**Product**
A writing desk with a hutch on top, for people who work at home all day and want one piece of furniture instead of a desk, a cabinet and a bookcase.

**Market**
- Premium product, built to order, 40 a year.
- It must look like old farm furniture, in real materials with visible texture.

**Place and moving**
- Fits a wall space 1,950 mm wide, 820 mm deep and 1,850 mm high with everything shut.
- At most 240 kg. Comes apart to pass an 800 mm doorway.

**Sitting at it**
- Writing surface no higher than 800 mm, the limit for the customers' swivel chairs.
- Knee space at least 500 mm wide and 640 mm high.
- A screen 630 mm wide and 380 mm high stands under the hutch.
- Cables with plugs 25 mm thick leave at the back.

**Storage**
- Pens within reach of the seated user, and loose paper close by.
- A4 folders, 315 x 235 mm, standing on their long edge, reachable to the last one.
- Two document boxes, 330 mm wide, 200 mm high and 500 mm deep, behind a door.
- Closed and open storage in the hutch.

**Loads**
- 900 N on the writing surface, 300 N of folders, 150 N on any shelf.
- No shelf sags more than 2 mm.
- A push or pull of 200 N at the top of the hutch neither loosens it nor tips the desk.
- The desk stands with every drawer open and the folders in place.

**Environment**
- Heated homes, 30 to 65 percent humidity over the year. Nothing may crack or jam.

# The design

## What the folders and knees fix

An A4 folder on its long edge sets the drawer. It needs 315 mm inside; two 15 mm box sides and two slides with play (12.95 mm each) bring that to 371 mm. I make the cabinet opening 380 mm, which leaves 324 mm inside. Two 42 mm stiles and two 48 mm posts make a pedestal 560 mm wide.

One pedestal is not enough: three drawers fill its opening from 127 to 696 mm above the floor, and the document boxes have no place. So there are two, a cupboard on the left and drawers on the right, with 556 mm between them for the knees. The base is 1,676 mm wide.

Height is tighter. From the top down come slab and sub-top (42 mm), a closing rail (19 mm), a gap (2 mm) and the pencil drawer's front. With the work surface at 782 mm, the 89 mm box of the paper drawers would need a 106 mm front here and leave the knees 613 mm, 27 mm too little. So the pencil drawer has a box of its own, 59 mm high and 43 mm deep inside, behind a 76 mm front. The knees get 643 mm, and the 3 mm to spare cover the front's swelling, about 1 mm.

## A heavy top that must not be too heavy

| Top | At the brief's limits | Verdict |
|---|---|---|
| Solid oak, 708 mm deep | Moves 1.5% across the grain, 10.6 mm a year, so it needs sliding fixings on the sub-top | Workable, but concrete needs none |
| Concrete, 44 mm throughout | 1.736 x 0.708 x 0.044 m x 2,100 kg/m³ = 114 kg; desk 265 kg | Over 240 kg |
| Concrete, 24 mm with a 44 mm edge | 64 kg; desk 215 kg | Chosen |

The slab is glass-fibre reinforced. At the front and ends its edge drops over an 18 mm plywood sub-top, so it looks thick and hides the sheet. The recess has 4 mm of play and 5 degrees of draft, to suit a casting. For 900 N across the middle of the 614 mm between side rails, the bending moment is 900 x 614 / 4 = 138,000 Nmm. Over a section of 708 x 24² / 6 mm³ that is 2.0 MPa in the slab alone. A load on the front edge uses less of the depth and must be tested.

## Keeping the hutch upright

A 200 N push at the head rail, 866 mm above the slab, makes 173 Nm. The hutch weighs about 50 kg, centred some 0.13 m in front of its rear pads, and resists with 50 x 9.81 x 0.13 = 64 Nm, so standing it loose on the slab fails. Four M6 bolts go up through sub-top and slab into cross dowels in the hutch sides. Ignoring the hutch's weight, the two far bolts take 173 / (2 x 0.235) = 370 N each. Under a 13 mm head with a 7 mm hole that is 3.9 MPa on the plywood. The bolts must be tightened beyond this to keep the joint shut, so the plywood's bearing strength has to be checked, and a steel strip 15 mm wide put under each pair of heads if it falls short; the side planks, 7.5 mm from the bolts' centres, leave no room for large washers.

The hutch has a cupboard at each end and an open bay 712 mm wide. The bay's shelf rail clears the slab by 427 mm, for the screen. A notch in the back rail leaves 28 mm above the slab for plugs.

## Letting old oak move

Reclaimed oak gives the look, but I allow 1.5% of movement across the grain. Flat-sawn boards can move about 2% between 30 and 65 percent humidity, so planks and panels must be picked nearer quarter-sawn or get wider gaps.

- A solid side panel filling the 582 mm between posts would move 8.7 mm. Shiplapped planks at 96 mm pitch move 1.4 mm each, and each seam has 1.5 mm. The end planks need 0.8 mm beside a post or hutch side and have 0.5 mm, so their outer edges must be trimmed.
- Door panels, 309 mm wide, move 4.6 mm. They float with 2.5 mm on each side, but the foam spacers there would be squeezed to 0.2 mm, so the panels must be made narrower.
- Pedestal floors, shelves and backs are plywood.
- Drawer fronts are screwed through 8 mm holes under washers.

## Drawers that open to the last folder

Three-quarter-extension slides would leave about a quarter of the 556 mm box under the desk. I use full-extension ball slides, 550 mm long and rated at 40 kg a pair. The loaded file drawer comes to about 38 kg: 300 N of folders and some 7 kg of drawer.

The slides need a surface flush with the opening, 42 mm in from the posts. Oak spacers, screwed to front and rear posts, provide it and can be shimmed later. With the file drawer right out, its load centre is 275 mm in front of the base. Each side carries about 186 N, so the front screw pair takes 186 x (643 + 275) / 608 = 281 N. The screws stand 23 mm in the post.

The box corners are routed to a 14 mm seat measured from the outer face. Box width, and so slide clearance, then does not follow the plywood's thickness.

## Pieces and how 40 a year are made

At this volume saws, routers and drilling jigs pay, and special tooling does not.

| Pieces | Material | Process | What it asks of the shape |
|---|---|---|---|
| Posts, stiles, rails | Oak | Sawn, drilled in jigs | Square ends, 8 mm dowels |
| Side and back planks | Oak | Edges moulded, cut to length | One section for both |
| Hutch sides, partitions, top, middle shelf | Oak, 19 mm | Edge-glued, routed, drilled | Narrow boards, straight housings |
| Door frames and panels | Oak | Grooved, tenoned, bored | 7 mm grooves in 19 mm stock |
| Drawer fronts | Oak, 19 mm | Sawn, chamfered, drilled | Grain along the width |
| Floors, backs, base and cupboard shelves, sub-top | Plywood, 18 mm | Sawn or routed | 4 mm radius in notches |
| Drawer boxes | Plywood, 15 and 6 mm | Routed | Grooves 6 mm deep, 0.8 mm over the sheet |
| Slab | Reinforced concrete | Cast by a concrete shop | Draft, play, 10 mm bolt holes |

Slides, 35 mm cup hinges, pulls, knobs, shelf pins, bumpers and fasteners are bought. The hinges close themselves and open to 110 degrees.

## Building it in an order that leaves room for a screwdriver

1. Glue up side frames and face frames flat, close each pedestal, and join the two with the rear stretcher.
2. Screw in spacers and slides while sides and top are open, then nail on the side planks.
3. Fit the pencil drawer's hangers and slides, and tilt in the cupboard shelf.
4. Screw down the sub-top and lay on the slab.
5. Build the hutch, stand it on the slab and bolt it from below.
6. Fit drawers and doors.

For moving, the hutch unbolts and the slab lifts off.

## Against the brief

| Target | Verdict |
|---|---|
| 1,950 x 820 x 1,850 mm | Met: 1,736 x 736 x 1,676 mm, pulls included |
| 240 kg | Met: 215 kg |
| 800 mm doorway | Met: slab 708 mm, base 678 mm with drawers and door off |
| Surface up to 800 mm | Met: 782 mm |
| Knees 500 x 640 mm | Met: 556 x 643 mm |
| Screen 630 x 380 mm | Met: 712 x 427 mm |
| 25 mm plugs | Met: 28 mm |
| Pens and loose paper close by | Met: pencil drawer over the knees, two shallow drawers on the right |
| Closed and open storage in the hutch | Met: two cupboards and an open middle shelf |
| Folders 315 x 235 mm, all reachable | Met: 324 x 249 mm; at 550 mm travel the whole inside is clear of the frame, though the last folder must tip forward past the drawer front above |
| Two boxes 330 x 200 x 500 mm | Met: about 370 mm between hinge arms and frame; 236 mm high above the shelf, 308 mm below |
| 900 N on the surface | To be tested at the front edge |
| 300 N of folders | Met: about 38 kg on 40 kg slides |
| 150 N on a shelf, 2 mm sag | Met: about 0.4 mm in the 712 mm middle shelf at 10,000 MPa; about 0.5 mm in the base shelf, the weakest of the plywood ones, at 5,000 MPa; under 2 mm even if creep doubles them |
| 200 N at the hutch top | Hold not yet shown: 370 N on each far bolt, with the plywood under the heads to be checked. Tipping met: 330 Nm about the feet, against 215 x 9.81 x 0.29 = 612 Nm backwards, the weaker way because the hutch's weight lies at the rear |
| All drawers open | Met: about 20 kg of drawers moved 0.55 m takes 108 Nm and the folders 83 Nm, out of at least 215 x 9.81 x 0.339 = 715 Nm |
| Seasons | Open: plank seams and drawer fronts allow for 1.5%, but end planks and door panels need more room; then to be tested through a whole year |
| Look and price | Old oak and a broken-rock edge suit a premium desk; not costed |

**Trade-offs I accept**

- The knee height leaves the pencil drawer only 43 mm deep inside, and its sides are not the same piece as those of the two paper drawers.
- The slab overhangs 30 mm, but the deepest chips in its edge can leave 16 mm.
- The side drawers' pulls stand 28 mm in front of the slab's nominal edge.
- Slab and hutch are flush at the back, so the desk must stand a little off the wall where cables drop.
- The file drawer has little slide rating to spare.

design.py (build123d, millimetres) builds the pieces and their assembly, and ends with product, the parts list, where each made piece names the folder of its shop programs. Its other words: bodies: what moves as one, the first standing still; joins: how the copies of a body hold; joints: a tree, each at 0 in the pose drawn; stops: copies that meet at the end of a range; order: each copy with the way it comes from, and how far; show: about six seconds of the product at work; carries: the load of its use; yearly: how many are made in a year; spec: the ratings, loads, sizes and flows of such a product. Part 1 of 2:

FILE: design.py
"""Double-pedestal desk of reclaimed oak, with a concrete top and a hutch."""
import random

from build123d import *


# Stock; the saw marks and nail holes of the old timber are left off
T, PLY, BOX_PLY, BOTTOM_PLY = 19, 18, 15, 6
EASE, FIT, HOUSING = 1.5, 0.2, 6  # eased edges; play and depth of a housing
PLY_FIT = 0.8  # play of a groove for plywood, which may run that much over its thickness
PLANK_T, PLANK_PITCH, PLANK_W, PLANK_GAP, PLANK_V = 12, 96, 101, 1.5, 3  # shiplap, with room to swell

# Fixings
DOWEL_D, DOWEL_L = 8, 30
EDGE_BORE, FACE_BORE, LONG_BORE = 16, 12, 20  # dowel holes: both in edges, or one in a face and a longer one opposite
SCREW_D, SCREW_PILOT, SCREW_CLEAR = 4, 2.8, 4.5
CABINET_SCREW_L, SHORT_SCREW_L, LONG_SCREW_L, SPACER_SCREW_L = 16, 30, 40, 65
SLIDE_SCREW_L = 13  # leaves 3 of a drawer's side over its tip
WAFER_D, WAFER_H = 8, 1.5  # low flat heads, which pass inside the slides
WASHER_D, WASHER_T, FRONT_BORE = 16, 1.2, 8  # wide holes under washers let a drawer's front be set true, and swell
BOLT_D, BOLT_L, BOLT_THREAD, BOLT_HEAD, BOLT_CLEAR = 6, 90, 30, 13, 7  # M6 connector bolts that hold the hutch down
BARREL_D, BARREL_L, BARREL_BORE, BARREL_UP, BOLT_BORE = 10, 10, 10.2, 36, 52  # their cross dowels
HINGE_SCREW_D, HINGE_SCREW_L, HINGE_PILOT = 3.5, 16, 2.5
PIN_D, PIN_IN, PIN_BORE, PIN_PITCH, PIN_SET = 5, 8, 10, 32, 35
LEDGE_W, LEDGE_L, LEDGE_T, LEDGE_UP = 10, 12, 2, 4.5  # the flat ledge of a shelf pin

# Base; uprights are drawn at their heights above the floor
WIDTH, DEPTH, BASE_H, SKIRT = 1676, 678, 740, 89
POST, STILE, OPENING = 48, 42, 380
INSIDE = OPENING + 2 * STILE  # between the posts of a pedestal
PEDESTAL_X = (WIDTH - INSIDE) / 2 - POST
KNEE = 2 * (PEDESTAL_X - POST) - INSIDE
SIDE_L, SIDE_PLANKS, SIDE_RAIL_W = DEPTH - 2 * POST, 6, 76
INNER_L = DEPTH - 2 * T  # from the face frame to 0.5 short of the back
TOP_RAIL, FLOOR_RAIL = (696, BASE_H), (SKIRT, 127)  # lower and upper edge
DRAWER_RAILS, STRETCHER = [(548, 586), (400, 438)], (SKIRT, SKIRT + SIDE_RAIL_W)
LOWER_RAIL_W, UNDER_FLOOR = 38, FLOOR_RAIL[1] - PLY
SIDE_RAILS = [(UNDER_FLOOR - LOWER_RAIL_W, UNDER_FLOOR), (BASE_H - SIDE_RAIL_W, BASE_H)]  # the floor lies on the lower ones
SIDE_NAIL_Z = (UNDER_FLOOR - 6, BASE_H - SIDE_RAIL_W / 2)
POST_DOWEL_Z, FLOOR_DOWEL_X, FLOOR_Z = (250, 480, 670), (-140, 0, 140), FLOOR_RAIL[1] - PLY / 2
SHELF_Z, SHELF_GAP, LIPPING_T, LIPPING_W = 460, 2, 8, 25
FLOOR_GAP, CORNER_R = 1, 4  # floor and shelf reach the planks, and are notched round the posts
BATTEN_W, BATTEN_SCREW_SET = 57, 35  # spacers and hangers, screwed to front and rear posts
SUBTOP_SCREW_Y = (-200, 200)

# Slab
SLAB_Z, SLAB_T, OVERHANG, SLAB_CORNER, SLAB_CHIPS = 782, 44, 30, 30, 130
SLAB_COURSES = [(0, 2, 5), (14, 0, 8), (30, 0, 12), (SLAB_T, 4, 10)]  # height, set-back, depth of the chips
SLAB_PLAY, SLAB_DRAFT, SLAB_HOLE = 4, 5, 10  # round the sub-top and the bolts, for a casting that is 3 off in length

# Hutch
HEIGHT, HUTCH_Y, GLIDE_D, GLIDE_H = 1676, 340, 16, 3
HUTCH_Z, CEILING, BACK_Y = SLAB_Z + GLIDE_H, HEIGHT - T, DEPTH - PLANK_T
HUTCH_STILE, HUTCH_INSIDE = 51, WIDTH - 2 * T
BAY = WIDTH - 4 * HUTCH_STILE - 2 * OPENING  # the open middle
CUPBOARD_W = (HUTCH_INSIDE - BAY) / 2 - T
CUPBOARD_X, DOOR_X = (HUTCH_INSIDE - CUPBOARD_W) / 2, (WIDTH - OPENING) / 2 - HUTCH_STILE
CASE_D, PARTITION_D = DEPTH - HUTCH_Y - T, BACK_Y - HUTCH_Y - T
HEAD_RAIL, CUPBOARD_RAIL, SHELF_RAIL = (1619, HEIGHT), (1105, 1153), (1209, 1257)
BACK_RAIL, NOTCH_FLAT, NOTCH_H, NOTCH_R = (HUTCH_Z, 856), 180, 25, 60
CUPBOARD_NAILER_W, BAY_NAILER_W, NAILER_DOWEL = 54, 36, 160
BACK_PLANKS, BACK_PLANK_Z, BACK_NAIL_Z = 17, 812, (836, 1640)
HUTCH_SHELF_Z, HUTCH_LIPPING_W, SEAM_V, SEAM_Y = 1365, 20, 2.5, (PARTITION_D / 3, 2 * PARTITION_D / 3)
LONG_DOWEL_Z, SHORT_DOWEL_Z, TOP_DOWEL_Y = (850, 1230, 1590), (1180, 1440, 1560), (50, 150, 250)
HUTCH_BOLT_Y, BOLT_PAD_D = (65, 225), 18  # behind the face frame

# Doors
OVERLAY, DOOR_FRAME, GROOVE_W, GROOVE_D = 12, 57, 7, 12
TENON_T, TENON_L, PANEL_EDGE = GROOVE_W - FIT, GROOVE_D - 0.5, GROOVE_W - 2 * FIT  # tenon and panel stop short of the groove's floor
DOOR_W = OPENING + 2 * OVERLAY
DOOR_RAIL_L = DOOR_W - 2 * DOOR_FRAME
BASE_DOOR_H, BASE_DOOR_Z = TOP_RAIL[0] - FLOOR_RAIL[1] + 2 * OVERLAY, (TOP_RAIL[0] + FLOOR_RAIL[1]) / 2
HUTCH_DOOR_H, HUTCH_DOOR_Z = HEAD_RAIL[0] - CUPBOARD_RAIL[1] + 2 * OVERLAY, (HEAD_RAIL[0] + CUPBOARD_RAIL[1]) / 2
PANEL_T, PANEL_ROOM, PANEL_REVEAL = 10, 2.5, 2.5  # room to swell, and the gap round the raised back
CUSHION_W, CUSHION_L, CUSHION_PITCH = 6, 25, 280  # foam spacers that centre a panel
HINGE_SET, KNOB_SET, KNOB_D, KNOB_H = 100, 70, 30, 25
BUMPER_D, BUMPER_H, BUMPER_SET = 10, 3, 25

# Compact face-frame hinge with the standard 35 mm cup; sizes from its pin
CUP_D, CUP_PLAY, CUP_DEPTH, CUP_BORE, CUP_RIM, CUP_WALL = 35, 0.5, 12, 12.5, 4, 0.6
PIVOT_EDGE, PIVOT_BACK, HINGE_T, HINGE_OPEN = 7, 8, 2, 110  # the door's edge and back
CUP_X, FRAME_X, FRAME_Y = CUP_RIM + CUP_D / 2 - PIVOT_EDGE, OVERLAY - PIVOT_EDGE, PIVOT_BACK + BUMPER_H
CUP_SCREW_X, CUP_SCREW_Z, WING_SCREW_Z = 9.5, 22.5, 14

# Drawers, on 45 x 550 side-mounted slides
SLIDE_L, SLIDE_T, SLIDE_STEEL, SLIDE_HEIGHTS, SLIDE_BALL, BALL_Z = 550, 12.7, 1.2, (45, 37.4, 29.8), 3.5, 7.6
CABINET_HOLES, DRAWER_HOLES, SLIDE_Z = (37, 261, 517), (35, 275, 515), 24
SLIDE_STOP = (-10, -8)  # each rail runs half the length
SLIDE_LUG = (SLIDE_STOP[0] - SLIDE_L / 2 - 2, SLIDE_STOP[0] - SLIDE_L / 2)
SLIDE_PLAY = 0.25  # a slide takes up 0 to 0.5 more than its thickness, and never less
SLIDE_GAP = SLIDE_T + SLIDE_PLAY
BOX_W, PENCIL_W = OPENING - 2 * SLIDE_GAP, KNEE - 2 * T - 2 * SLIDE_GAP
BOX_L = SLIDE_L + 2 * BUMPER_H  # a box stands out past its slides, so that its front shuts on the bumpers
LOW_H, DEEP_H, BOX_LIFT, BOTTOM_Z, TONGUE = 89, 245, 8, 10, 6  # the deep drawer passes files 249 high
BOX_SEAT = 14  # a side is routed to this at the corners, so that a box is as wide from thick or thin plywood
FRONT_H = TOP_RAIL[0] - DRAWER_RAILS[0][1] + 2 * OVERLAY
DEEP_FRONT_H = DRAWER_RAILS[1][0] - FLOOR_RAIL[1] + 2 * OVERLAY  # down to the floor rail, to cover its box
DEEP_SEAM_Z, DEEP_PULL_Z, DEEP_SCREW_Z = 33, -24, (-75, 75)  # from the middle of that front
PENCIL_FRONT_W, PENCIL_FRONT_H, PENCIL_H, PENCIL_Z, FRONT_CHAMFER = KNEE - 4, 76, 59, 649, 2.5  # leaves 643 for the knees
FRONT_Z, DEEP_FRONT_Z = (h / 2 - OVERLAY - BOX_LIFT for h in (FRONT_H, DEEP_FRONT_H))  # middle of a front, above the box's lower edge
PENCIL_FRONT_Z = PENCIL_FRONT_H / 2 - 6
PULL_CENTRES, PULL_L, PULL_D, PULL_POST_D, PULL_OUT, FRONT_SCREW_X = 102, 170, 12, 10, 30, 130
PULL_SCREW_L, KNOB_SCREW_L, TAPPED = 45, 30, 14
BOX_Z = [rail[1] + BOX_LIFT for rail in (*DRAWER_RAILS, FLOOR_RAIL)]

DOOR_ANGLES, DRAWERS_OUT = (109, 106, 104), (248, 170, 324, SLIDE_L)

X, Y, Z = Vector(1, 0, 0), Vector(0, 1, 0), Vector(0, 0, 1)
SIGNS = (-1, 1)


def at(point, way):
    """A place whose z axis points along way."""
    return Plane(point, z_dir=way).location


def holes(points, out, d, depth=None):
    """Drills the face that looks along out."""
    with Locations(*[at(p, out) for p in points]):
        Hole(d / 2, depth)


def countersunk(points, out, d=SCREW_D):
    with Locations(*[at(p, out) for p in points]):
        CounterSinkHole((d + 0.5) / 2, d, counter_sink_angle=90)


def block(x, y, z, mode=Mode.ADD):
    """A box between two values on each axis."""
    with Locations((sum(x) / 2, sum(y) / 2, sum(z) / 2)):
        Box(*(abs(b - a) for a, b in (x, y, z)), mode=mode)


def about(size, middle=0):
    return middle - size / 2, middle + size / 2


def width(edges):
    return edges[1] - edges[0]


def quarters(edges):
    """Where the two dowels of a rail lie."""
    return about(width(edges) / 2, sum(edges) / 2)


def pin_row(shelf_z):
    return [shelf_z - PLY - LEDGE_UP + k * PIN_PITCH for k in (0, -1, 1)]


def hinge_heights(door_h, middle=0):
    return about(door_h - 2 * HINGE_SET, middle)


def wing_screws(door_h, middle):
    return [z + s * WING_SCREW_Z for z in hinge_heights(door_h, middle) for s in SIGNS]


def stock(plane, w, h, ends):
    """A length of planed oak with eased edges."""
    with BuildPart() as bar:
        with BuildSketch(plane.offset(ends[0])):
            RectangleRounded(w, h, EASE)
        extrude(amount=width(ends))
    return bar.part


def rail(length, w, bore=EDGE_BORE):
    """A rail along x with two dowel holes in each end."""
    with BuildPart() as bar:
        add(stock(Plane.YZ, T, w, about(length)))
        for s in SIGNS:
            holes([(s * length / 2, 0, z) for z in quarters(about(w))], s * X, DOWEL_D, bore)
    return bar.part


# ---- Base

def batten_screws(slide_z):
    return quarters(about(BATTEN_W, slide_z))


def post(hand, drawers=False, hanger=False, stretcher=False):
    """Side rails meet its +y face, the face frame or the back its hand face."""
    with BuildPart() as bar:
        add(stock(Plane.XY, POST, POST, (0, BASE_H)))
        face, screw_y = hand * POST / 2, BATTEN_SCREW_SET - POST / 2
        holes([(hand * (POST - T) / 2, POST / 2, z) for edges in SIDE_RAILS for z in quarters(edges)], Y, DOWEL_D, EDGE_BORE)
        holes([(face, (T - POST) / 2, z) for z in POST_DOWEL_Z], hand * X, DOWEL_D, EDGE_BORE)
        if drawers:
            screws = [(face, screw_y, z) for box_z in BOX_Z for z in batten_screws(box_z + SLIDE_Z)]
            holes(screws, hand * X, SCREW_PILOT, SPACER_SCREW_L - STILE + 1)
        else:
            holes([(face, PIN_SET - POST / 2, z) for z in pin_row(SHELF_Z)], hand * X, PIN_D, PIN_BORE)
        if hanger:
            holes([(-face, screw_y, z) for z in batten_screws(PENCIL_Z + SLIDE_Z)], -hand * X, SCREW_PILOT, LONG_SCREW_L - T + 1)
        if stretcher:
            holes([(-face, 0, z) for z in quarters(STRETCHER)], -hand * X, DOWEL_D, EDGE_BORE)
    return bar.part


def make_left_front_post():
    return post(1)


def make_left_inner_post():
    return post(-1, hanger=True)


def make_right_inner_post():
    return post(1, drawers=True, hanger=True)


def make_right_front_post():
    return post(-1, drawers=True)


def make_left_corner_post():
    return post(-1)


def make_left_knee_post():
    return post(1, hanger=True, stretcher=True)


def make_right_knee_post():
    return post(-1, drawers=True, hanger=True, stretcher=True)


def make_right_corner_post():
    return post(1, drawers=True)


def stile(hand, rails, hinges=False):
    """The opening lies on its hand side."""
    with BuildPart() as bar:
        add(stock(Plane.XY, STILE, T, (SKIRT, BASE_H)))
        holes([(-hand * STILE / 2, 0, z) for z in POST_DOWEL_Z], -hand * X, DOWEL_D, EDGE_BORE)
        holes([(hand * STILE / 2, 0, z) for edges in rails for z in quarters(edges)], hand * X, DOWEL_D, EDGE_BORE)
        if hinges:
            holes([(hand * STILE / 2, 0, z) for z in wing_screws(BASE_DOOR_H, BASE_DOOR_Z)], hand * X, HINGE_PILOT, HINGE_SCREW_L)
    return bar.part


def make_left_cupboard_stile():
    return stile(1, [TOP_RAIL, FLOOR_RAIL], hinges=True)


def make_right_cupboard_stile():
    return stile(-1, [TOP_RAIL, FLOOR_RAIL])


def make_drawer_stile():
    return stile(1, [TOP_RAIL, *DRAWER_RAILS, FLOOR_RAIL])


def make_top_rail():
    return rail(OPENING, width(TOP_RAIL))


def make_drawer_rail():
    return rail(OPENING, width(DRAWER_RAILS[0]))


def make_floor_rail():
    with BuildPart() as bar:
        add(rail(OPENING, width(FLOOR_RAIL)))
        holes([(x, T / 2, FLOOR_Z - sum(FLOOR_RAIL) / 2) for x in FLOOR_DOWEL_X], Y, DOWEL_D, FACE_BORE)
    return bar.part


def make_lower_side_rail():
    return rail(SIDE_L, LOWER_RAIL_W)


def make_upper_side_rail():
    with BuildPart() as bar:
        add(rail(SIDE_L, SIDE_RAIL_W))
        holes([(x, 0, SIDE_RAIL_W / 2) for x in SUBTOP_SCREW_Y], Z, SCREW_PILOT, LONG_SCREW_L - PLY + 1)
    return bar.part


def make_stretcher():
    return rail(KNEE, width(STRETCHER))


def plank_section():
    """Shiplap with a V at each seam; the face looks toward -y."""
    left, right, face = -PLANK_W / 2, PLANK_W / 2, PLANK_PITCH - PLANK_GAP
    lap, step = PLANK_W - face, -PLANK_T / 2
    return [(left, step), (left, PLANK_V - PLANK_T), (left + PLANK_V, -PLANK_T), (right - lap - PLANK_V, -PLANK_T),
            (right - lap, PLANK_V - PLANK_T), (right - lap, step), (right, step), (right, 0), (left + lap, 0), (left + lap, step)]


def plank(ends):
    with BuildPart() as board:
        with BuildSketch(Plane.XY.offset(ends[0])):
            Polygon(*plank_section(), align=None)
        extrude(amount=width(ends))
    return board.part


def make_side_plank():
    return plank((SKIRT, BASE_H))


def make_pedestal_back():
    with BuildPart() as panel:
        block(about(INSIDE), about(PLY), (SKIRT, BASE_H))
        for s in SIGNS:
            holes([(s * INSIDE / 2, 0, z) for z in POST_DOWEL_Z], s * X, DOWEL_D, EDGE_BORE)
    return panel.part


def between_posts(gap):
    """What a pedestal's floor or shelf keeps between its notches, along x and along y."""
    return about(INSIDE - 2 * gap), about(SIDE_L - 2 * gap)


def notched_panel(gap, ends):
    """About the middle of a pedestal, with its top at z = 0."""
    x, y = between_posts(gap)
    with BuildPart() as panel:
        block(about(INSIDE + 2 * (T - gap)), ends, (-PLY, 0))
        with BuildSketch():
            with GridLocations(width(x) + POST, width(y) + POST, 2, 2):
                RectangleRounded(POST, POST, CORNER_R)
        extrude(amount=-PLY, mode=Mode.SUBTRACT)
    return panel.part


def make_base_floor():
    with BuildPart() as panel:
        add(notched_panel(FLOOR_GAP, about(INNER_L)))
        holes([(x, -INNER_L / 2, -PLY / 2) for x in FLOOR_DOWEL_X], -Y, DOWEL_D, LONG_BORE)
    return panel.part


def lipping(room, w):
    """Its top is at z = 0, and it stands in front of y = 0."""
    with BuildPart() as strip:
        block(about(room - 2 * SHELF_GAP), (-LIPPING_T, 0), (-w, 0))
    return strip.part


def make_base_shelf():
    return notched_panel(SHELF_GAP, (LIPPING_T + SHELF_GAP - INNER_L / 2, INNER_L / 2 - SHELF_GAP))


def make_base_lipping():
    return lipping(INSIDE, LIPPING_W)


BATTEN_SCREWS = [(y, z) for y in about(DEPTH - 2 * BATTEN_SCREW_SET) for z in batten_screws(0)]


def batten(thickness, front, slide_front):
    """Lies on two posts with its face x = 0; it and its slide begin so far behind the front of the base."""
    with BuildPart() as bar:
        block((0, thickness), about(DEPTH - 2 * front), about(BATTEN_W))
        countersunk([(thickness, y, z) for y, z in BATTEN_SCREWS], X)
        holes([(thickness, slide_front + y - DEPTH / 2, 0) for y in CABINET_HOLES], X, SCREW_PILOT, CABINET_SCREW_L)
    return bar.part


def make_slide_spacer():  # brings a slide flush with the opening, and can be shimmed at its screws
    return batten(STILE, T, 0)


def make_slide_hanger():  # carries a slide of the pencil drawer, and stops its bumper
    return batten(T, T + BUMPER_H, T + BUMPER_H)


def make_knee_rail():  # closes the gap over the pencil drawer
    return stock(Plane.YZ, T, T, about(KNEE - 1))


SIDES = [(p * PEDESTAL_X, s) for p in SIGNS for s in SIGNS]  # middle of the pedestal, and the way that the side faces
RAIL_SCREWS = [(x + s * (INSIDE + T) / 2, DEPTH / 2 + y) for x, s in SIDES for y in SUBTOP_SCREW_Y]
HUTCH_BOLTS = [(x, HUTCH_Y + T + y) for x in about(WIDTH - T) for y in HUTCH_BOLT_Y]


def make_sub_top():  # ties the pedestals together and carries the slab
    with BuildPart() as panel:
        block(about(WIDTH), (0, DEPTH), (0, PLY))
        countersunk([(x, y, PLY) for x, y in RAIL_SCREWS], Z)
        holes([(x, y, PLY) for x, y in HUTCH_BOLTS], Z, BOLT_CLEAR)
    return panel.part


def make_slab():
    """Bought from a concrete caster; its broken-rock edge drops over the sub-top, and the bolts of the hutch clamp it."""
    chips, half = random.Random(1), WIDTH / 2 + OVERHANG
    rim = FilletPolyline((-half, DEPTH), (-half, -OVERHANG), (half, -OVERHANG), (half, DEPTH), radius=SLAB_CORNER).wire()
    steps = [k / SLAB_CHIPS for k in range(SLAB_CHIPS + 1)]
    with BuildPart() as slab:
        for z, set_back, chip in SLAB_COURSES:
            with BuildSketch(Plane.XY.offset(SLAB_Z - SLAB_T + z)):
                Polygon(*[rim @ u + Z.cross(rim % u) * (set_back + chips.uniform(0, chip)) for u in steps], align=None)
        loft(ruled=True)
        with BuildSketch(Plane.XY.offset(BASE_H + PLY)):  # recess, open at the back
            with Locations((0, DEPTH)):
                RectangleRounded(WIDTH + 2 * SLAB_PLAY, 2 * (DEPTH + SLAB_PLAY), SLAB_PLAY)
        extrude(amount=-SLAB_T, taper=-SLAB_DRAFT, mode=Mode.SUBTRACT)
        holes([(x, y, SLAB_Z) for x, y in HUTCH_BOLTS], Z, SLAB_HOLE)
    return slab.part


# ---- Hutch; its case is drawn from y = 0, the back of the face frame

FLOOR_HOUSING = (CUPBOARD_RAIL[1] - PLY, CUPBOARD_RAIL[1] + PLY_FIT)
SHELF_HOUSING = (SHELF_RAIL[1] - T, SHELF_RAIL[1] + FIT)
HUTCH_PIN_Y = (PIN_SET, PARTITION_D - PIN_SET)
NAILER_Y = PARTITION_D - T / 2
NAILER_X = (-CUPBOARD_X, 0, CUPBOARD_X)


def cupboard_wall(hand, depth, ends, dowel_z):  # three edge-glued boards as one piece
    """The floor's housing and the pin holes lie in its hand face."""
    with BuildPart() as panel:
        block(about(T), (0, depth), ends)
        block((hand * (T / 2 - HOUSING), hand * T), (0, depth), FLOOR_HOUSING, Mode.SUBTRACT)
        holes([(hand * T / 2, y, z) for y in HUTCH_PIN_Y for z in pin_row(HUTCH_SHELF_Z)], hand * X, PIN_D, PIN_BORE)
        holes([(0, 0, z) for z in dowel_z], -Y, DOWEL_D, LONG_BORE)
    return panel.part


def hutch_side(hand):
    with BuildPart() as side:
        add(cupboard_wall(hand, CASE_D, (HUTCH_Z, HEIGHT), LONG_DOWEL_Z))
        holes([(hand * T / 2, y, HEIGHT - T / 2) for y in TOP_DOWEL_Y], hand * X, DOWEL_D, FACE_BORE)
        holes([(hand * T / 2, NAILER_Y, z) for z in quarters(BACK_RAIL)], hand * X, DOWEL_D, FACE_BORE)
        holes([(-hand * T / 2, y, HUTCH_Z + BARREL_UP) for y in HUTCH_BOLT_Y], -hand * X, BARREL_BORE, (T + BARREL_L + 1) / 2)
        holes([(0, y, HUTCH_Z) for y in HUTCH_BOLT_Y], -Z, BOLT_CLEAR, BOLT_BORE)
    return side.part


def make_left_hutch_side():
    return hutch_side(1)


def make_right_hutch_side():
    return hutch_side(-1)

def partition(hand):
    """The cupboard lies on its hand side; toward the open bay its boards meet in a V."""
    with BuildPart() as panel:
        add(cupboard_wall(hand, PARTITION_D, (CUPBOARD_RAIL[0], CEILING), SHORT_DOWEL_Z))
        block((hand * (HOUSING - T / 2), -hand * T), (0, PARTITION_D), SHELF_HOUSING, Mode.SUBTRACT)
        with BuildSketch():
            with Locations(*[(-hand * T / 2, y) for y in SEAM_Y]):
                RegularPolygon(SEAM_V, 4)
        extrude(amount=CEILING, mode=Mode.SUBTRACT)
        holes([(0, y, CEILING) for y in TOP_DOWEL_Y], Z, DOWEL_D, LONG_BORE)
    return panel.part


def make_left_partition():
    return partition(-1)


def make_right_partition():
    return partition(1)


def make_hutch_top():  # three edge-glued boards as one piece, which swells with the sides
    with BuildPart() as top:
        block(about(HUTCH_INSIDE), (0, CASE_D), (0, T))
        for s in SIGNS:
            holes([(s * HUTCH_INSIDE / 2, y, T / 2) for y in TOP_DOWEL_Y], s * X, DOWEL_D, LONG_BORE)
        holes([(x, y, 0) for x in about(BAY + T) for y in TOP_DOWEL_Y], -Z, DOWEL_D, FACE_BORE)
        holes([(x + s * NAILER_DOWEL, NAILER_Y, 0) for x in NAILER_X for s in SIGNS], -Z, DOWEL_D, FACE_BORE)
    return top.part


def make_hutch_floor():
    """Glued to its rail only, so that side and partition can move along its housings."""
    with BuildPart() as panel:
        block(about(CUPBOARD_W + 2 * (HOUSING - FIT)), (0, PARTITION_D - SHELF_GAP), (-PLY, 0))
    return panel.part


def make_middle_shelf():  # three edge-glued boards that meet in a V, as one piece
    with BuildPart() as panel:
        block(about(BAY + 2 * (HOUSING - FIT)), (0, PARTITION_D), (-T, 0))
        with BuildSketch(Plane.YZ):
            with Locations(*[(y, 0) for y in SEAM_Y]):
                RegularPolygon(SEAM_V, 4)
        extrude(amount=BAY, both=True, mode=Mode.SUBTRACT)
    return panel.part


def make_hutch_shelf():
    with BuildPart() as panel:
        block(about(CUPBOARD_W - 2 * SHELF_GAP), (0, PARTITION_D - LIPPING_T - 2 * SHELF_GAP), (-PLY, 0))
    return panel.part


def make_hutch_lipping():
    return lipping(CUPBOARD_W, HUTCH_LIPPING_W)


def nailer(length, w, thickness):
    with BuildPart() as bar:
        block(about(length), (T / 2 - thickness, T / 2), (-w, 0))
        holes([(s * NAILER_DOWEL, 0, 0) for s in SIGNS], Z, DOWEL_D, LONG_BORE)
    return bar.part


def make_cupboard_nailer():
    return nailer(CUPBOARD_W, CUPBOARD_NAILER_W, PLY)


def make_bay_nailer():
    return nailer(BAY, BAY_NAILER_W, T)


def make_back_rail():
    with BuildPart() as bar:
        add(rail(HUTCH_INSIDE, width(BACK_RAIL), LONG_BORE))
        with BuildSketch(Plane.XZ):  # cable notch
            with Locations((0, NOTCH_H - NOTCH_R - width(BACK_RAIL) / 2)):
                SlotCenterToCenter(NOTCH_FLAT, 2 * NOTCH_R)
        extrude(amount=T, both=True, mode=Mode.SUBTRACT)
    return bar.part


def make_back_plank():
    return plank((BACK_PLANK_Z, CEILING))


def long_stile(hand):
    with BuildPart() as bar:
        add(stock(Plane.XY, HUTCH_STILE, T, (HUTCH_Z, HEIGHT)))
        edge = hand * HUTCH_STILE / 2
        holes([(edge, 0, z) for z in quarters(HEAD_RAIL) + quarters(CUPBOARD_RAIL)], hand * X, DOWEL_D, EDGE_BORE)
        holes([(edge, 0, z) for z in wing_screws(HUTCH_DOOR_H, HUTCH_DOOR_Z)], hand * X, HINGE_PILOT, HINGE_SCREW_L)
        holes([(hand * T / 2 - edge, T / 2, z) for z in LONG_DOWEL_Z], Y, DOWEL_D, FACE_BORE)
    return bar.part


def make_left_long_stile():
    return long_stile(1)


def make_right_long_stile():
    return long_stile(-1)


def short_stile(hand):
    """The cupboard lies on its hand side."""
    with BuildPart() as bar:
        add(stock(Plane.XY, HUTCH_STILE, T, (CUPBOARD_RAIL[0], HEAD_RAIL[0])))
        edge = hand * HUTCH_STILE / 2
        holes([(edge, 0, z) for z in quarters(CUPBOARD_RAIL)], hand * X, DOWEL_D, EDGE_BORE)
        holes([(-edge, 0, z) for z in quarters(SHELF_RAIL)], -hand * X, DOWEL_D, EDGE_BORE)
        holes([(x, 0, HEAD_RAIL[0]) for x in quarters(about(HUTCH_STILE))], Z, DOWEL_D, EDGE_BORE)
        holes([(hand * T / 2 - edge, T / 2, z) for z in SHORT_DOWEL_Z], Y, DOWEL_D, FACE_BORE)
    return bar.part


def make_left_short_stile():
    return short_stile(-1)


def make_right_short_stile():
    return short_stile(1)


def make_head_rail():
    with BuildPart() as bar:
        add(rail(WIDTH - 2 * HUTCH_STILE, width(HEAD_RAIL)))
        under = [x for middle in about(BAY + HUTCH_STILE) for x in quarters(about(HUTCH_STILE, middle))]
        holes([(x, 0, -width(HEAD_RAIL) / 2) for x in under], -Z, DOWEL_D, EDGE_BORE)
    return bar.part


def make_cupboard_rail():
    return rail(OPENING, width(CUPBOARD_RAIL))


def make_shelf_rail():
    return rail(BAY, width(SHELF_RAIL))


# ---- Doors; a stile's groove looks toward +x and a rail's toward +z

CUP_IN_STILE = CUP_RIM + (CUP_D - DOOR_FRAME) / 2
GROOVE_FLOOR = DOOR_FRAME / 2 - GROOVE_D
PANEL_W = DOOR_RAIL_L + 2 * (GROOVE_D - PANEL_ROOM)
BOARD_W, EDGE_REBATE = PANEL_W / 3, GROOVE_D - PANEL_ROOM + PANEL_REVEAL


def door_stile(height):
    with BuildPart() as bar:
        block(about(DOOR_FRAME), about(T), about(height))
        fillet(bar.edges().filter_by(Axis.Z), EASE)
        block((GROOVE_FLOOR, DOOR_FRAME), about(GROOVE_W), about(height), Mode.SUBTRACT)
    return bar.part


def hinge_stile(height):
    with BuildPart() as bar:
        add(door_stile(height))
        holes([(CUP_IN_STILE, T / 2, z) for z in hinge_heights(height)], Y, CUP_D, CUP_BORE)
        screws = [(CUP_IN_STILE + CUP_SCREW_X, T / 2, z + s * CUP_SCREW_Z) for z in hinge_heights(height) for s in SIGNS]
        holes(screws, Y, HINGE_PILOT, HINGE_SCREW_L - HINGE_T)
    return bar.part


def knob_stile(height):
    with BuildPart() as bar:
        add(door_stile(height))
        holes([(0, T / 2, height / 2 - KNOB_SET)], Y, SCREW_CLEAR)
    return bar.part


def make_base_hinge_stile():
    return hinge_stile(BASE_DOOR_H)


def make_hutch_hinge_stile():
    return hinge_stile(HUTCH_DOOR_H)


def make_base_knob_stile():
    return knob_stile(BASE_DOOR_H)


def make_hutch_knob_stile():
    return knob_stile(HUTCH_DOOR_H)


def make_door_rail():
    with BuildPart() as bar:
        add(stock(Plane.YZ, T, DOOR_FRAME, about(DOOR_RAIL_L)))
        block(about(DOOR_RAIL_L + 2 * TENON_L), about(TENON_T), about(DOOR_FRAME))  # stub tenons
        block(about(DOOR_W), about(GROOVE_W), (GROOVE_FLOOR, DOOR_FRAME), Mode.SUBTRACT)
    return bar.part


def raised_length(height):
    return height - 2 * (DOOR_FRAME + PANEL_REVEAL)


def panel_board(height, rebate=0):
    """One of the three edge-glued boards of a floating panel: flat in front, rebated behind to enter the grooves."""
    with BuildPart() as board:
        block(about(BOARD_W), about(PANEL_EDGE), about(height - 2 * (DOOR_FRAME - TENON_L)))
        block((rebate - BOARD_W / 2, BOARD_W / 2), (0, PANEL_T - PANEL_EDGE / 2), about(raised_length(height)))
    return board.part


def make_base_edge_board():
    return panel_board(BASE_DOOR_H, EDGE_REBATE)


def make_base_middle_board():
    return panel_board(BASE_DOOR_H)


def make_hutch_edge_board():
    return panel_board(HUTCH_DOOR_H, EDGE_REBATE)


def make_hutch_middle_board():
    return panel_board(HUTCH_DOOR_H)


# ---- Drawers, with lock joints at the corners and the bottom trapped in grooves

BOTTOM_GROOVE = (BOTTOM_Z, BOTTOM_Z + BOTTOM_PLY + PLY_FIT)
LOCK_GROOVE = (BOX_L / 2 - BOX_PLY - FIT, BOX_L / 2 - BOX_PLY + TONGUE)


def front_screws(rows):
    return [(s * FRONT_SCREW_X, z) for z in rows for s in SIGNS]


def pull_screws(z):
    return [(x, z) for x in about(PULL_CENTRES)]


def box_side(height):
    """Its outer face lies on x = 0."""
    with BuildPart() as side:
        block((0, BOX_PLY), about(BOX_L), (0, height))
        block((BOX_PLY - HOUSING, BOX_PLY), about(BOX_L), BOTTOM_GROOVE, Mode.SUBTRACT)
        for s in SIGNS:
            block((BOX_PLY - HOUSING, BOX_PLY), [s * y for y in LOCK_GROOVE], (0, height), Mode.SUBTRACT)
            block((BOX_SEAT, BOX_PLY), (s * LOCK_GROOVE[1], s * BOX_L), (0, height), Mode.SUBTRACT)  # seat for the end's shoulder
        holes([(0, y - SLIDE_L / 2, SLIDE_Z) for y in DRAWER_HOLES], -X, SCREW_PILOT, SLIDE_SCREW_L - SLIDE_STEEL + 0.5)
    return side.part


def box_end(w, height, middle=None, rows=(0,), pull_z=0):
    """Its outer face lies on y = 0; middle: that of the front which is screwed to it, and from which rows and pull are measured."""
    with BuildPart() as end:
        block(about(w - 2 * BOX_SEAT), (0, BOX_PLY), (0, height))
        block(about(w - 2 * (BOX_PLY - HOUSING + FIT)), (BOX_PLY - TONGUE, BOX_PLY), (0, height))  # tongues
        block(about(w), (BOX_PLY - HOUSING, BOX_PLY), BOTTOM_GROOVE, Mode.SUBTRACT)
        if middle:
            holes([(x, BOX_PLY, middle + z) for x, z in front_screws(rows) + pull_screws(pull_z)], Y, FRONT_BORE)
    return end.part


def box_bottom(w):
    less = 2 * (BOX_PLY - HOUSING + 2 * FIT)
    with BuildPart() as bottom:
        block(about(w - less), about(BOX_L - less), (0, BOTTOM_PLY))
    return bottom.part


def drawer_front(w, height, rows=(0,), pull_z=0):
    with BuildPart() as front:
        block(about(w), (-T, 0), about(height))
        chamfer(front.faces().sort_by(Axis.Y)[0].edges(), FRONT_CHAMFER)
        holes([(x, 0, z) for x, z in front_screws(rows)], Y, SCREW_PILOT, SHORT_SCREW_L - BOX_PLY)
        holes([(x, -T, z) for x, z in pull_screws(pull_z)], -Y, SCREW_CLEAR)
    return front.part


def make_pencil_box_side():
    return box_side(PENCIL_H)


def make_low_box_side():
    return box_side(LOW_H)


def make_deep_box_side():
    return box_side(DEEP_H)


def make_pencil_box_front():
    return box_end(PENCIL_W, PENCIL_H, PENCIL_FRONT_Z)


def make_pencil_box_back():
    return box_end(PENCIL_W, PENCIL_H)


def make_low_box_front():
    return box_end(BOX_W, LOW_H, FRONT_Z)


def make_low_box_back():
    return box_end(BOX_W, LOW_H)


def make_deep_box_front():
    return box_end(BOX_W, DEEP_H, DEEP_FRONT_Z, DEEP_SCREW_Z, DEEP_PULL_Z)


def make_deep_box_back():
    return box_end(BOX_W, DEEP_H)


def make_pencil_bottom():
    return box_bottom(PENCIL_W)


def make_drawer_bottom():
    return box_bottom(BOX_W)


def make_pencil_front():
    return drawer_front(PENCIL_FRONT_W, PENCIL_FRONT_H)


def make_low_front():
    return drawer_front(DOOR_W, FRONT_H)


def make_deep_front():  # two edge-glued boards that meet in a V, as one piece
    with BuildPart() as front:
        add(drawer_front(DOOR_W, DEEP_FRONT_H, DEEP_SCREW_Z, DEEP_PULL_Z))
        with BuildSketch(Plane.YZ):
            with Locations((-T, DEEP_SEAM_Z)):
                RegularPolygon(SEAM_V, 4)
        extrude(amount=DOOR_W, both=True, mode=Mode.SUBTRACT)
    return front.part


# ---- Bought parts

def turned(*profile):
    """A round part about z, from (radius, z) points."""
    with BuildPart() as part:
        with BuildSketch(Plane.XZ):
            Polygon((0, profile[0][1]), *profile, (0, profile[-1][1]), align=None)
        revolve(axis=Axis.Z)
    return part.part


def make_dowel():  # without the flutes that let the glue out
    r, end = DOWEL_D / 2 - 0.025, DOWEL_L / 2  # room for glue
    return turned((r - 1, -end), (r, 1 - end), (r, end - 1), (r - 1, end))


def make_nail():  # its pilot hole of 1.1 is drilled as the plank is fitted and is left off
    return turned((0.1, -25), (0.7, -22.8), (0.7, -1.5), (1.05, -0.7), (1.05, 0))


def make_wood_screw(length, d=SCREW_D):
    with BuildPart() as screw:
        add(turned((0.15, -length), (d / 2, 1.2 * d - length), (d / 2, -d / 2), (d, 0)))
        for turn in (0, 90):  # cross recess
            Box(d, d / 5, d / 2, rotation=(0, 0, turn), mode=Mode.SUBTRACT)
    return screw.part


def make_pan_screw(length):
    with BuildPart() as screw:
        add(turned((1.5, -length), (2, 0.5 - length), (2, 0), (4, 0), (4, 1.4), (2.5, 3.1)))
        with Locations((0, 0, 3.1)):
            for turn in (0, 90):  # cross recess
                Box(4, 0.8, 3, rotation=(0, 0, turn), mode=Mode.SUBTRACT)
    return screw.part


def make_wafer_screw(length):
    r = SCREW_D / 2
    with BuildPart() as screw:
        add(turned((0.15, -length), (r, 3 - length), (r, 0), (WAFER_D / 2, 0), (WAFER_D / 2, 0.8), (WAFER_D / 2 - 1, WAFER_H)))
        with Locations((0, 0, WAFER_H)):
            for turn in (0, 90):  # cross recess
                Box(3.6, 0.8, 2.4, rotation=(0, 0, turn), mode=Mode.SUBTRACT)
    return screw.part


def make_washer(d, bore, t):
    with BuildPart() as washer:
        add(turned((d / 2, 0), (d / 2, t)))
        Hole(bore / 2)
    return washer.part


def make_hutch_bolt():
    r, shank, run_out = BOLT_D / 2, 2.65, BOLT_THREAD - BOLT_L
    with BuildPart() as bolt:
        add(turned((r - 0.6, -BOLT_L), (r, 0.6 - BOLT_L), (r, run_out), (shank, run_out), (shank, 0),
                   (BOLT_HEAD / 2, 0), (BOLT_HEAD / 2, 1), (BOLT_HEAD / 2 - 1.5, 2)))
        with BuildSketch(Plane.XY.offset(2)):  # socket for a 4 mm key
            RegularPolygon(2, 6, major_radius=False)
        extrude(amount=-2.6, mode=Mode.SUBTRACT)
    return bolt.part


def make_cross_dowel():
    """About the middle of its thread, which runs along z; its slot looks toward +x."""
    with BuildPart() as barrel:
        Cylinder(BARREL_D / 2, BARREL_L, rotation=(0, 90, 0))
        Hole(BOLT_D / 2)
        block(about(2.4, BARREL_L / 2), about(1.5), about(BARREL_D), Mode.SUBTRACT)
    return barrel.part


def make_shelf_pin():
    """Its plate seats on z = 0, and the shelf lies on its ledge toward +y."""
    with BuildPart() as pin:
        add(turned((PIN_D / 2 - 0.5, -PIN_IN), (PIN_D / 2, 0.5 - PIN_IN), (PIN_D / 2, 0)))
        block(about(LEDGE_W), (LEDGE_UP - LEDGE_L, LEDGE_UP), (0, LEDGE_T))
        block(about(LEDGE_W), (LEDGE_UP - LEDGE_T, LEDGE_UP), (0, LEDGE_L))
    return pin.part


def make_pad(d, h):
    return turned((d / 2 - 0.8, -h), (d / 2, 0))


def make_panel_spacer():
    """As squeezed, from 4 thick, between the panel's edge and the floor of the groove."""
    with BuildPart() as spacer:
        Box(PANEL_ROOM, CUSHION_W, CUSHION_L)
    return spacer.part


def make_pull():
    with BuildPart() as pull:
        with Locations((0, -PULL_OUT, 0)):
            Cylinder(PULL_D / 2, PULL_L, rotation=(0, 90, 0))
        chamfer(pull.edges().filter_by(GeomType.CIRCLE), 0.8)
        with BuildSketch(Plane.XZ):
            with GridLocations(PULL_CENTRES, 0, 2, 1):
                Circle(PULL_POST_D / 2)
        extrude(amount=PULL_OUT)
        holes([(x, 0, 0) for x in about(PULL_CENTRES)], Y, SCREW_D, TAPPED)
    return pull.part


def make_knob():
    r = KNOB_D / 2
    with BuildPart() as knob:
        with BuildSketch(Plane.XZ):
            with BuildLine():
                Polyline((0, KNOB_H), (0, 0), (8, 0))
                Spline((8, 0), (6, 7), (10, 13), (r, 17), (10, 23), (0, KNOB_H), tangents=[(-1, 2), (-1, 0)])
            make_face()
        revolve(axis=Axis.Z)
        holes([(0, 0, 0)], -Z, SCREW_D, TAPPED)
    return knob.part


CUP_SCREWS = [(CUP_X + CUP_SCREW_X, PIVOT_BACK + HINGE_T, s * CUP_SCREW_Z) for s in SIGNS]
WING_SCREWS = [(FRAME_X + HINGE_T, FRAME_Y + T / 2, s * WING_SCREW_Z) for s in SIGNS]


def make_hinge_cup():  # without its cam and spring
    """About its pin: x runs along the shut door, y into the cupboard."""
    back = Plane.XZ.offset(-PIVOT_BACK)
    with BuildPart() as cup:
        with BuildSketch(back):  # flange
            with Locations((CUP_X, 0)):
                Circle(CUP_D / 2 + 1)
            with Locations((CUP_X + CUP_SCREW_X, 0)):
                RectangleRounded(17, 2 * CUP_SCREW_Z + 15, 5)
        extrude(amount=-HINGE_T)
        with BuildSketch(back):
            with Locations((CUP_X, 0)):
                Circle((CUP_D - CUP_PLAY) / 2)
        extrude(amount=CUP_DEPTH)
        holes([(CUP_X, PIVOT_BACK, 0)], Y, CUP_D - 2 * CUP_WALL, CUP_DEPTH - CUP_WALL)
        countersunk(CUP_SCREWS, Y, HINGE_SCREW_D)
        Cylinder(1, 15)  # pin
    return cup.part


def make_hinge_arm():  # without its adjusting screw and slots
    with BuildPart() as arm:
        with BuildSketch(Plane.YZ.offset(FRAME_X)):  # wing, on the edge of the frame
            with Locations((FRAME_Y + T / 2, 0)):
                RectangleRounded(T - 2, 2 * WING_SCREW_Z + 14, 6)
        extrude(amount=HINGE_T)
        countersunk(WING_SCREWS, X, HINGE_SCREW_D)
        with BuildSketch():  # knuckle and cranked neck, which the cup meets when fully open
            Circle(1.5)
            Polygon((0, -3.3), (14, -3.3), (14, 14), (10, 26), (FRAME_X + 1, 26), (FRAME_X + 1, 13), (11, 8), (11, -1.9),
                    (1, -1.9), (1, 0), (0, 0), align=None)
            Circle(1.03, mode=Mode.SUBTRACT)
        extrude(amount=5, both=True)
    return arm.part


def slide_channel(height, web, lip, turned_in, ends):
    """A rolled channel along x, open toward its lip."""
    low = min(web, lip)
    with BuildPart() as channel:
        block(ends, about(height), (web, lip))
        fillet(channel.edges().filter_by(Axis.X).group_by(Axis.Z)[0 if web == low else -1], SLIDE_STEEL)
        inner = web + (SLIDE_STEEL if web == low else -SLIDE_STEEL)
        block(ends, about(height - 2 * (SLIDE_STEEL + turned_in)), (inner, lip), Mode.SUBTRACT)
        block(ends, about(height - 2 * SLIDE_STEEL), (inner, lip - inner + web), Mode.SUBTRACT)
    return channel.part


def ball_rows(k, x, length, play, mode, z=BALL_Z):  # the two rows of balls between rails k and k + 1, as bars
    with Locations(*[(x, y, z) for y in about(sum(SLIDE_HEIGHTS[k:k + 2]) / 2 - SLIDE_STEEL)]):
        Cylinder(SLIDE_BALL / 2 + play, length, rotation=(0, 90, 0), mode=mode)


def make_slide_outer():
    with BuildPart() as outer:
        add(slide_channel(SLIDE_HEIGHTS[0], 0, SLIDE_T - 1.8, 1.5, (-SLIDE_L, 0)))
        ball_rows(0, -SLIDE_L / 2, SLIDE_L, 0.05, Mode.SUBTRACT)
        block((-SLIDE_L, SLIDE_STEEL - SLIDE_L), about(15), (0, SLIDE_T - 3))  # back stop
        block(SLIDE_STOP, (8, 14), (0, 3.2))  # front stop
        holes([(-x, 0, 0) for x in CABINET_HOLES], Z, SCREW_CLEAR)
    return outer.part

def make_slide_middle():
    with BuildPart() as middle:
        add(slide_channel(SLIDE_HEIGHTS[1], 3.4, SLIDE_T - 1.4, 1.5, (SLIDE_STEEL - SLIDE_L, -1 - SLIDE_STEEL)))
        block(SLIDE_LUG, (8, 14), (1.4, 4))  # meets the front stop
        holes([(-x, 0, 0) for x in CABINET_HOLES], Z, 10)
        for k, share in enumerate((0.74, 0.26)):
            ball_rows(k, -share * SLIDE_L, 0.44 * SLIDE_L, 0, Mode.ADD)
    return middle.part


def make_slide_inner():
    with BuildPart() as inner:
        add(slide_channel(SLIDE_HEIGHTS[2], SLIDE_T, 5.2, 0, (3 - SLIDE_L, 0)))
        ball_rows(1, -SLIDE_L / 2, SLIDE_L, 0.05, Mode.SUBTRACT, BALL_Z - SLIDE_PLAY)
        block(SLIDE_LUG, about(4), (7, SLIDE_T))  # meets the catch
        block((-SLIDE_STEEL, 0), about(10), (3.4, SLIDE_T))  # pushes the middle rail home
        holes([(-x, 0, 0) for x in DRAWER_HOLES], Z, SCREW_CLEAR)
    return inner.part


def make_slide_catch():
    with BuildPart() as catch:
        block((SLIDE_STOP[0], -3), about(4), (3.4 + SLIDE_STEEL, 9))
    return catch.part


# ---- Places

HALF_TURN, QUARTER_TURN = Rot(0, 0, 180), Rot(0, 0, 90)
FACE_Y, CASE_Y = HUTCH_Y + T / 2, HUTCH_Y + T  # middle and back of the hutch's face frame
CASE = Pos(0, CASE_Y)
POST_X = [x + s * (INSIDE + POST) / 2 for x, s in SIDES]
STILE_X = [x + s * (OPENING + STILE) / 2 for x, s in SIDES]
SPACERS = [Pos(x + s * INSIDE / 2, DEPTH / 2, z + SLIDE_Z) * Rot(0, 90 + s * 90, 0) for x, s in SIDES[2:] for z in BOX_Z]
HANGERS = [Pos(s * KNEE / 2, DEPTH / 2, PENCIL_Z + SLIDE_Z) * Rot(0, 90 + s * 90, 0) for s in SIGNS]
SIDE_RAIL_PLACES = [[Pos(x + s * (INSIDE + T) / 2, DEPTH / 2, sum(edges) / 2) * QUARTER_TURN for x, s in SIDES] for edges in SIDE_RAILS]
SIDE_PLANK_PLACES = [Pos(x + s * (INSIDE / 2 + T), DEPTH / 2) * Rot(0, 0, s * 90) * Pos((k - (SIDE_PLANKS - 1) / 2) * PLANK_PITCH, 0)
                     for x, s in SIDES for k in range(SIDE_PLANKS)]
BACK_PLANK_PLACES = [Pos(((BACK_PLANKS - 1) / 2 - k) * PLANK_PITCH, DEPTH) for k in range(BACK_PLANKS)]
GLIDES = [Pos(x, y, HUTCH_Z) for w, y in ((HUTCH_STILE, FACE_Y), (T, DEPTH - T)) for x in about(WIDTH - w)]
GLIDES += [Pos(x, BACK_Y - T / 2, HUTCH_Z) for x in about(BAY + T)]  # carry the back rail under the partitions
HUTCH_SHELVES = [CASE * Pos(s * CUPBOARD_X, SHELF_GAP + LIPPING_T, HUTCH_SHELF_Z) for s in SIGNS]
INWARD = {s: Plane((0, 0, 0), x_dir=-s * Y, z_dir=-s * X).location for s in SIGNS}
PINS = [Pos(s * INSIDE / 2 - PEDESTAL_X, y, pin_row(SHELF_Z)[0]) * INWARD[s] for s in SIGNS for y in (PIN_SET, DEPTH - PIN_SET)]
PINS += [CASE * Pos(c * CUPBOARD_X + s * CUPBOARD_W / 2, y, pin_row(HUTCH_SHELF_Z)[0]) * INWARD[s] for c in SIGNS for s in SIGNS for y in HUTCH_PIN_Y]

# Drawers from the pencil drawer down: the front lower edge of the shut box, and its width
SHUT = [Pos(0, T, PENCIL_Z)] + [Pos(PEDESTAL_X, -BUMPER_H, z) for z in BOX_Z]
BOX_WIDTHS = (PENCIL_W, BOX_W, BOX_W, BOX_W)
BOXES = [Pos(0, -out) * place for place, out in zip(SHUT, DRAWERS_OUT)]
BOX_SIDES = [box * Pos(s * w / 2, BOX_L / 2) * Rot(0, 0, 90 + s * 90) for box, w in zip(BOXES, BOX_WIDTHS) for s in SIGNS]
BOX_BACKS = [box * Pos(0, BOX_L) * HALF_TURN for box in BOXES]
FRONTS = [box * Pos(0, 0, z) for box, z in zip(BOXES, (PENCIL_FRONT_Z, FRONT_Z, FRONT_Z, DEEP_FRONT_Z))]
PULLS = FRONTS[:3] + [FRONTS[3] * Pos(0, 0, DEEP_PULL_Z)]
SCREW_ROWS = [(0,), (0,), (0,), DEEP_SCREW_Z]
FRONT_WASHERS = [front * at((x, BOX_PLY, z), Y) for front, rows in zip(FRONTS, SCREW_ROWS) for x, z in front_screws(rows)]
PULL_WASHERS = [pull * at((x, BOX_PLY, 0), Y) for pull in PULLS for x in about(PULL_CENTRES)]
DRAWER_BUMPERS = [BOXES[0] * at((x, 0, SLIDE_Z), -Y) for x in about(KNEE - T)]
DRAWER_BUMPERS += [front * at((x, 0, 0), -Y) for front in FRONTS[1:] for x in about(OPENING + OVERLAY)]
SLIDES = [(place * Plane((s * (w / 2 + SLIDE_GAP), BUMPER_H, SLIDE_Z), x_dir=-Y, z_dir=-s * X).location, out)
          for place, w, out in zip(SHUT, BOX_WIDTHS, DRAWERS_OUT) for s in SIGNS]

# Doors: base, hutch left, hutch right (which is the left one upside down); each about its hinge pins
DOOR_HEIGHTS, DOOR_HANDS = (BASE_DOOR_H, HUTCH_DOOR_H, HUTCH_DOOR_H), (1, 1, -1)
PIVOTS = [Pos(x - hand * (OPENING / 2 + FRAME_X), y - FRAME_Y, z) * Rot(0, 90 - hand * 90, 0) for (x, y, z), hand in
          zip([(-PEDESTAL_X, 0, BASE_DOOR_Z), (-DOOR_X, HUTCH_Y, HUTCH_DOOR_Z), (DOOR_X, HUTCH_Y, HUTCH_DOOR_Z)], DOOR_HANDS)]
SWUNG = [pivot * Rot(0, 0, -angle) for pivot, angle in zip(PIVOTS, DOOR_ANGLES)]
DOORS = [place * Pos(DOOR_W / 2 - PIVOT_EDGE, PIVOT_BACK - T / 2) for place in SWUNG]
ARMS, CUPS = ([place * Pos(0, 0, z) for place, h in zip(places, DOOR_HEIGHTS) for z in hinge_heights(h)] for places in (PIVOTS, SWUNG))
DOOR_RAILS = [door * Rot(0, turn, 0) * Pos(0, 0, (DOOR_FRAME - h) / 2) for door, h in zip(DOORS, DOOR_HEIGHTS) for turn in (0, 180)]
EDGE_BOARDS = [door * Rot(0, turn, 0) * Pos(-BOARD_W, 0) for door in DOORS for turn in (0, 180)]
BUMPERS = [door * at(((DOOR_W - BUMPER_D) / 2 - 2, T / 2, z), -Y) for door, h in zip(DOORS, DOOR_HEIGHTS) for z in about(h - 2 * BUMPER_SET)]
DOOR_STILE_X, KNOB_ENDS = (DOOR_W - DOOR_FRAME) / 2, (1, -1, 1)
KNOB_STILES = [door * Pos(DOOR_STILE_X, 0) * (HALF_TURN if end > 0 else Rot(0, 180, 0)) for door, end in zip(DOORS, KNOB_ENDS)]
KNOBS = [door * Pos(DOOR_STILE_X, 0, end * (h / 2 - KNOB_SET)) for door, end, h in zip(DOORS, KNOB_ENDS, DOOR_HEIGHTS)]


def names(piece, first, count):
    return [f"{piece}-{first + k}" for k in range(count)]


def dowelled(host, guest, points, way, bore=EDGE_BORE):
    """Dowels at points of a joint; way leads from the host, whose holes are bore deep, into the guest."""
    return [(host, guest, at(Vector(p) + way * (EDGE_BORE - bore), way)) for p in points]


def railed(guest, hosts, x, y, edges, length, way=X, bore=EDGE_BORE):
    """The four dowels of a rail whose middle is at x, y."""
    return [dowel for host, s in zip(hosts, SIGNS)
            for dowel in dowelled(host, guest, [Vector(x, y, z) + way * s * length / 2 for z in quarters(edges)], -s * way, bore)]


FRONT_POSTS = ["Left front post-1", "Left inner post-1", "Right inner post-1", "Right front post-1"]
REAR_POSTS = ["Left corner post-1", "Left knee post-1", "Right knee post-1", "Right corner post-1"]
STILES = ["Left cupboard stile-1", "Right cupboard stile-1", "Drawer stile-1", "Drawer stile-2"]
BACKS, FLOORS = names("Pedestal back", 1, 2), names("Base floor", 1, 2)
FRAME_RAILS = [{"Top rail-1": TOP_RAIL, "Floor rail-1": FLOOR_RAIL},
               {"Top rail-2": TOP_RAIL, "Drawer rail-1": DRAWER_RAILS[0], "Drawer rail-2": DRAWER_RAILS[1], "Floor rail-2": FLOOR_RAIL}]
HUTCH_SIDES, PARTITIONS, LONG_STILES, SHORT_STILES = (
    [f"Left {p}-1", f"Right {p}-1"] for p in ("hutch side", "partition", "long stile", "short stile"))
NAILERS = ["Cupboard nailer-1", "Bay nailer-1", "Cupboard nailer-2"]

# Every dowel: the two copies that it joins, and its place
DOWELS = railed("Stretcher-1", REAR_POSTS[1:3], 0, DEPTH - POST / 2, STRETCHER, KNEE)
for k, (x, s) in enumerate(SIDES):
    DOWELS += dowelled(FRONT_POSTS[k], STILES[k], [(x + s * INSIDE / 2, T / 2, z) for z in POST_DOWEL_Z], -s * X)
    DOWELS += dowelled(REAR_POSTS[k], BACKS[k // 2], [(x + s * INSIDE / 2, DEPTH - T / 2, z) for z in POST_DOWEL_Z], -s * X)
    for level, edges in zip(("Lower", "Upper"), SIDE_RAILS):
        posts = FRONT_POSTS[k], REAR_POSTS[k]
        DOWELS += railed(f"{level} side rail-{k + 1}", posts, x + s * (INSIDE + T) / 2, DEPTH / 2, edges, SIDE_L, Y)
DOWELS += railed("Head rail-1", LONG_STILES, 0, FACE_Y, HEAD_RAIL, WIDTH - 2 * HUTCH_STILE)
DOWELS += railed("Shelf rail-1", SHORT_STILES, 0, FACE_Y, SHELF_RAIL, BAY)
DOWELS += railed("Back rail-1", HUTCH_SIDES, 0, BACK_Y - T / 2, BACK_RAIL, HUTCH_INSIDE, X, FACE_BORE)
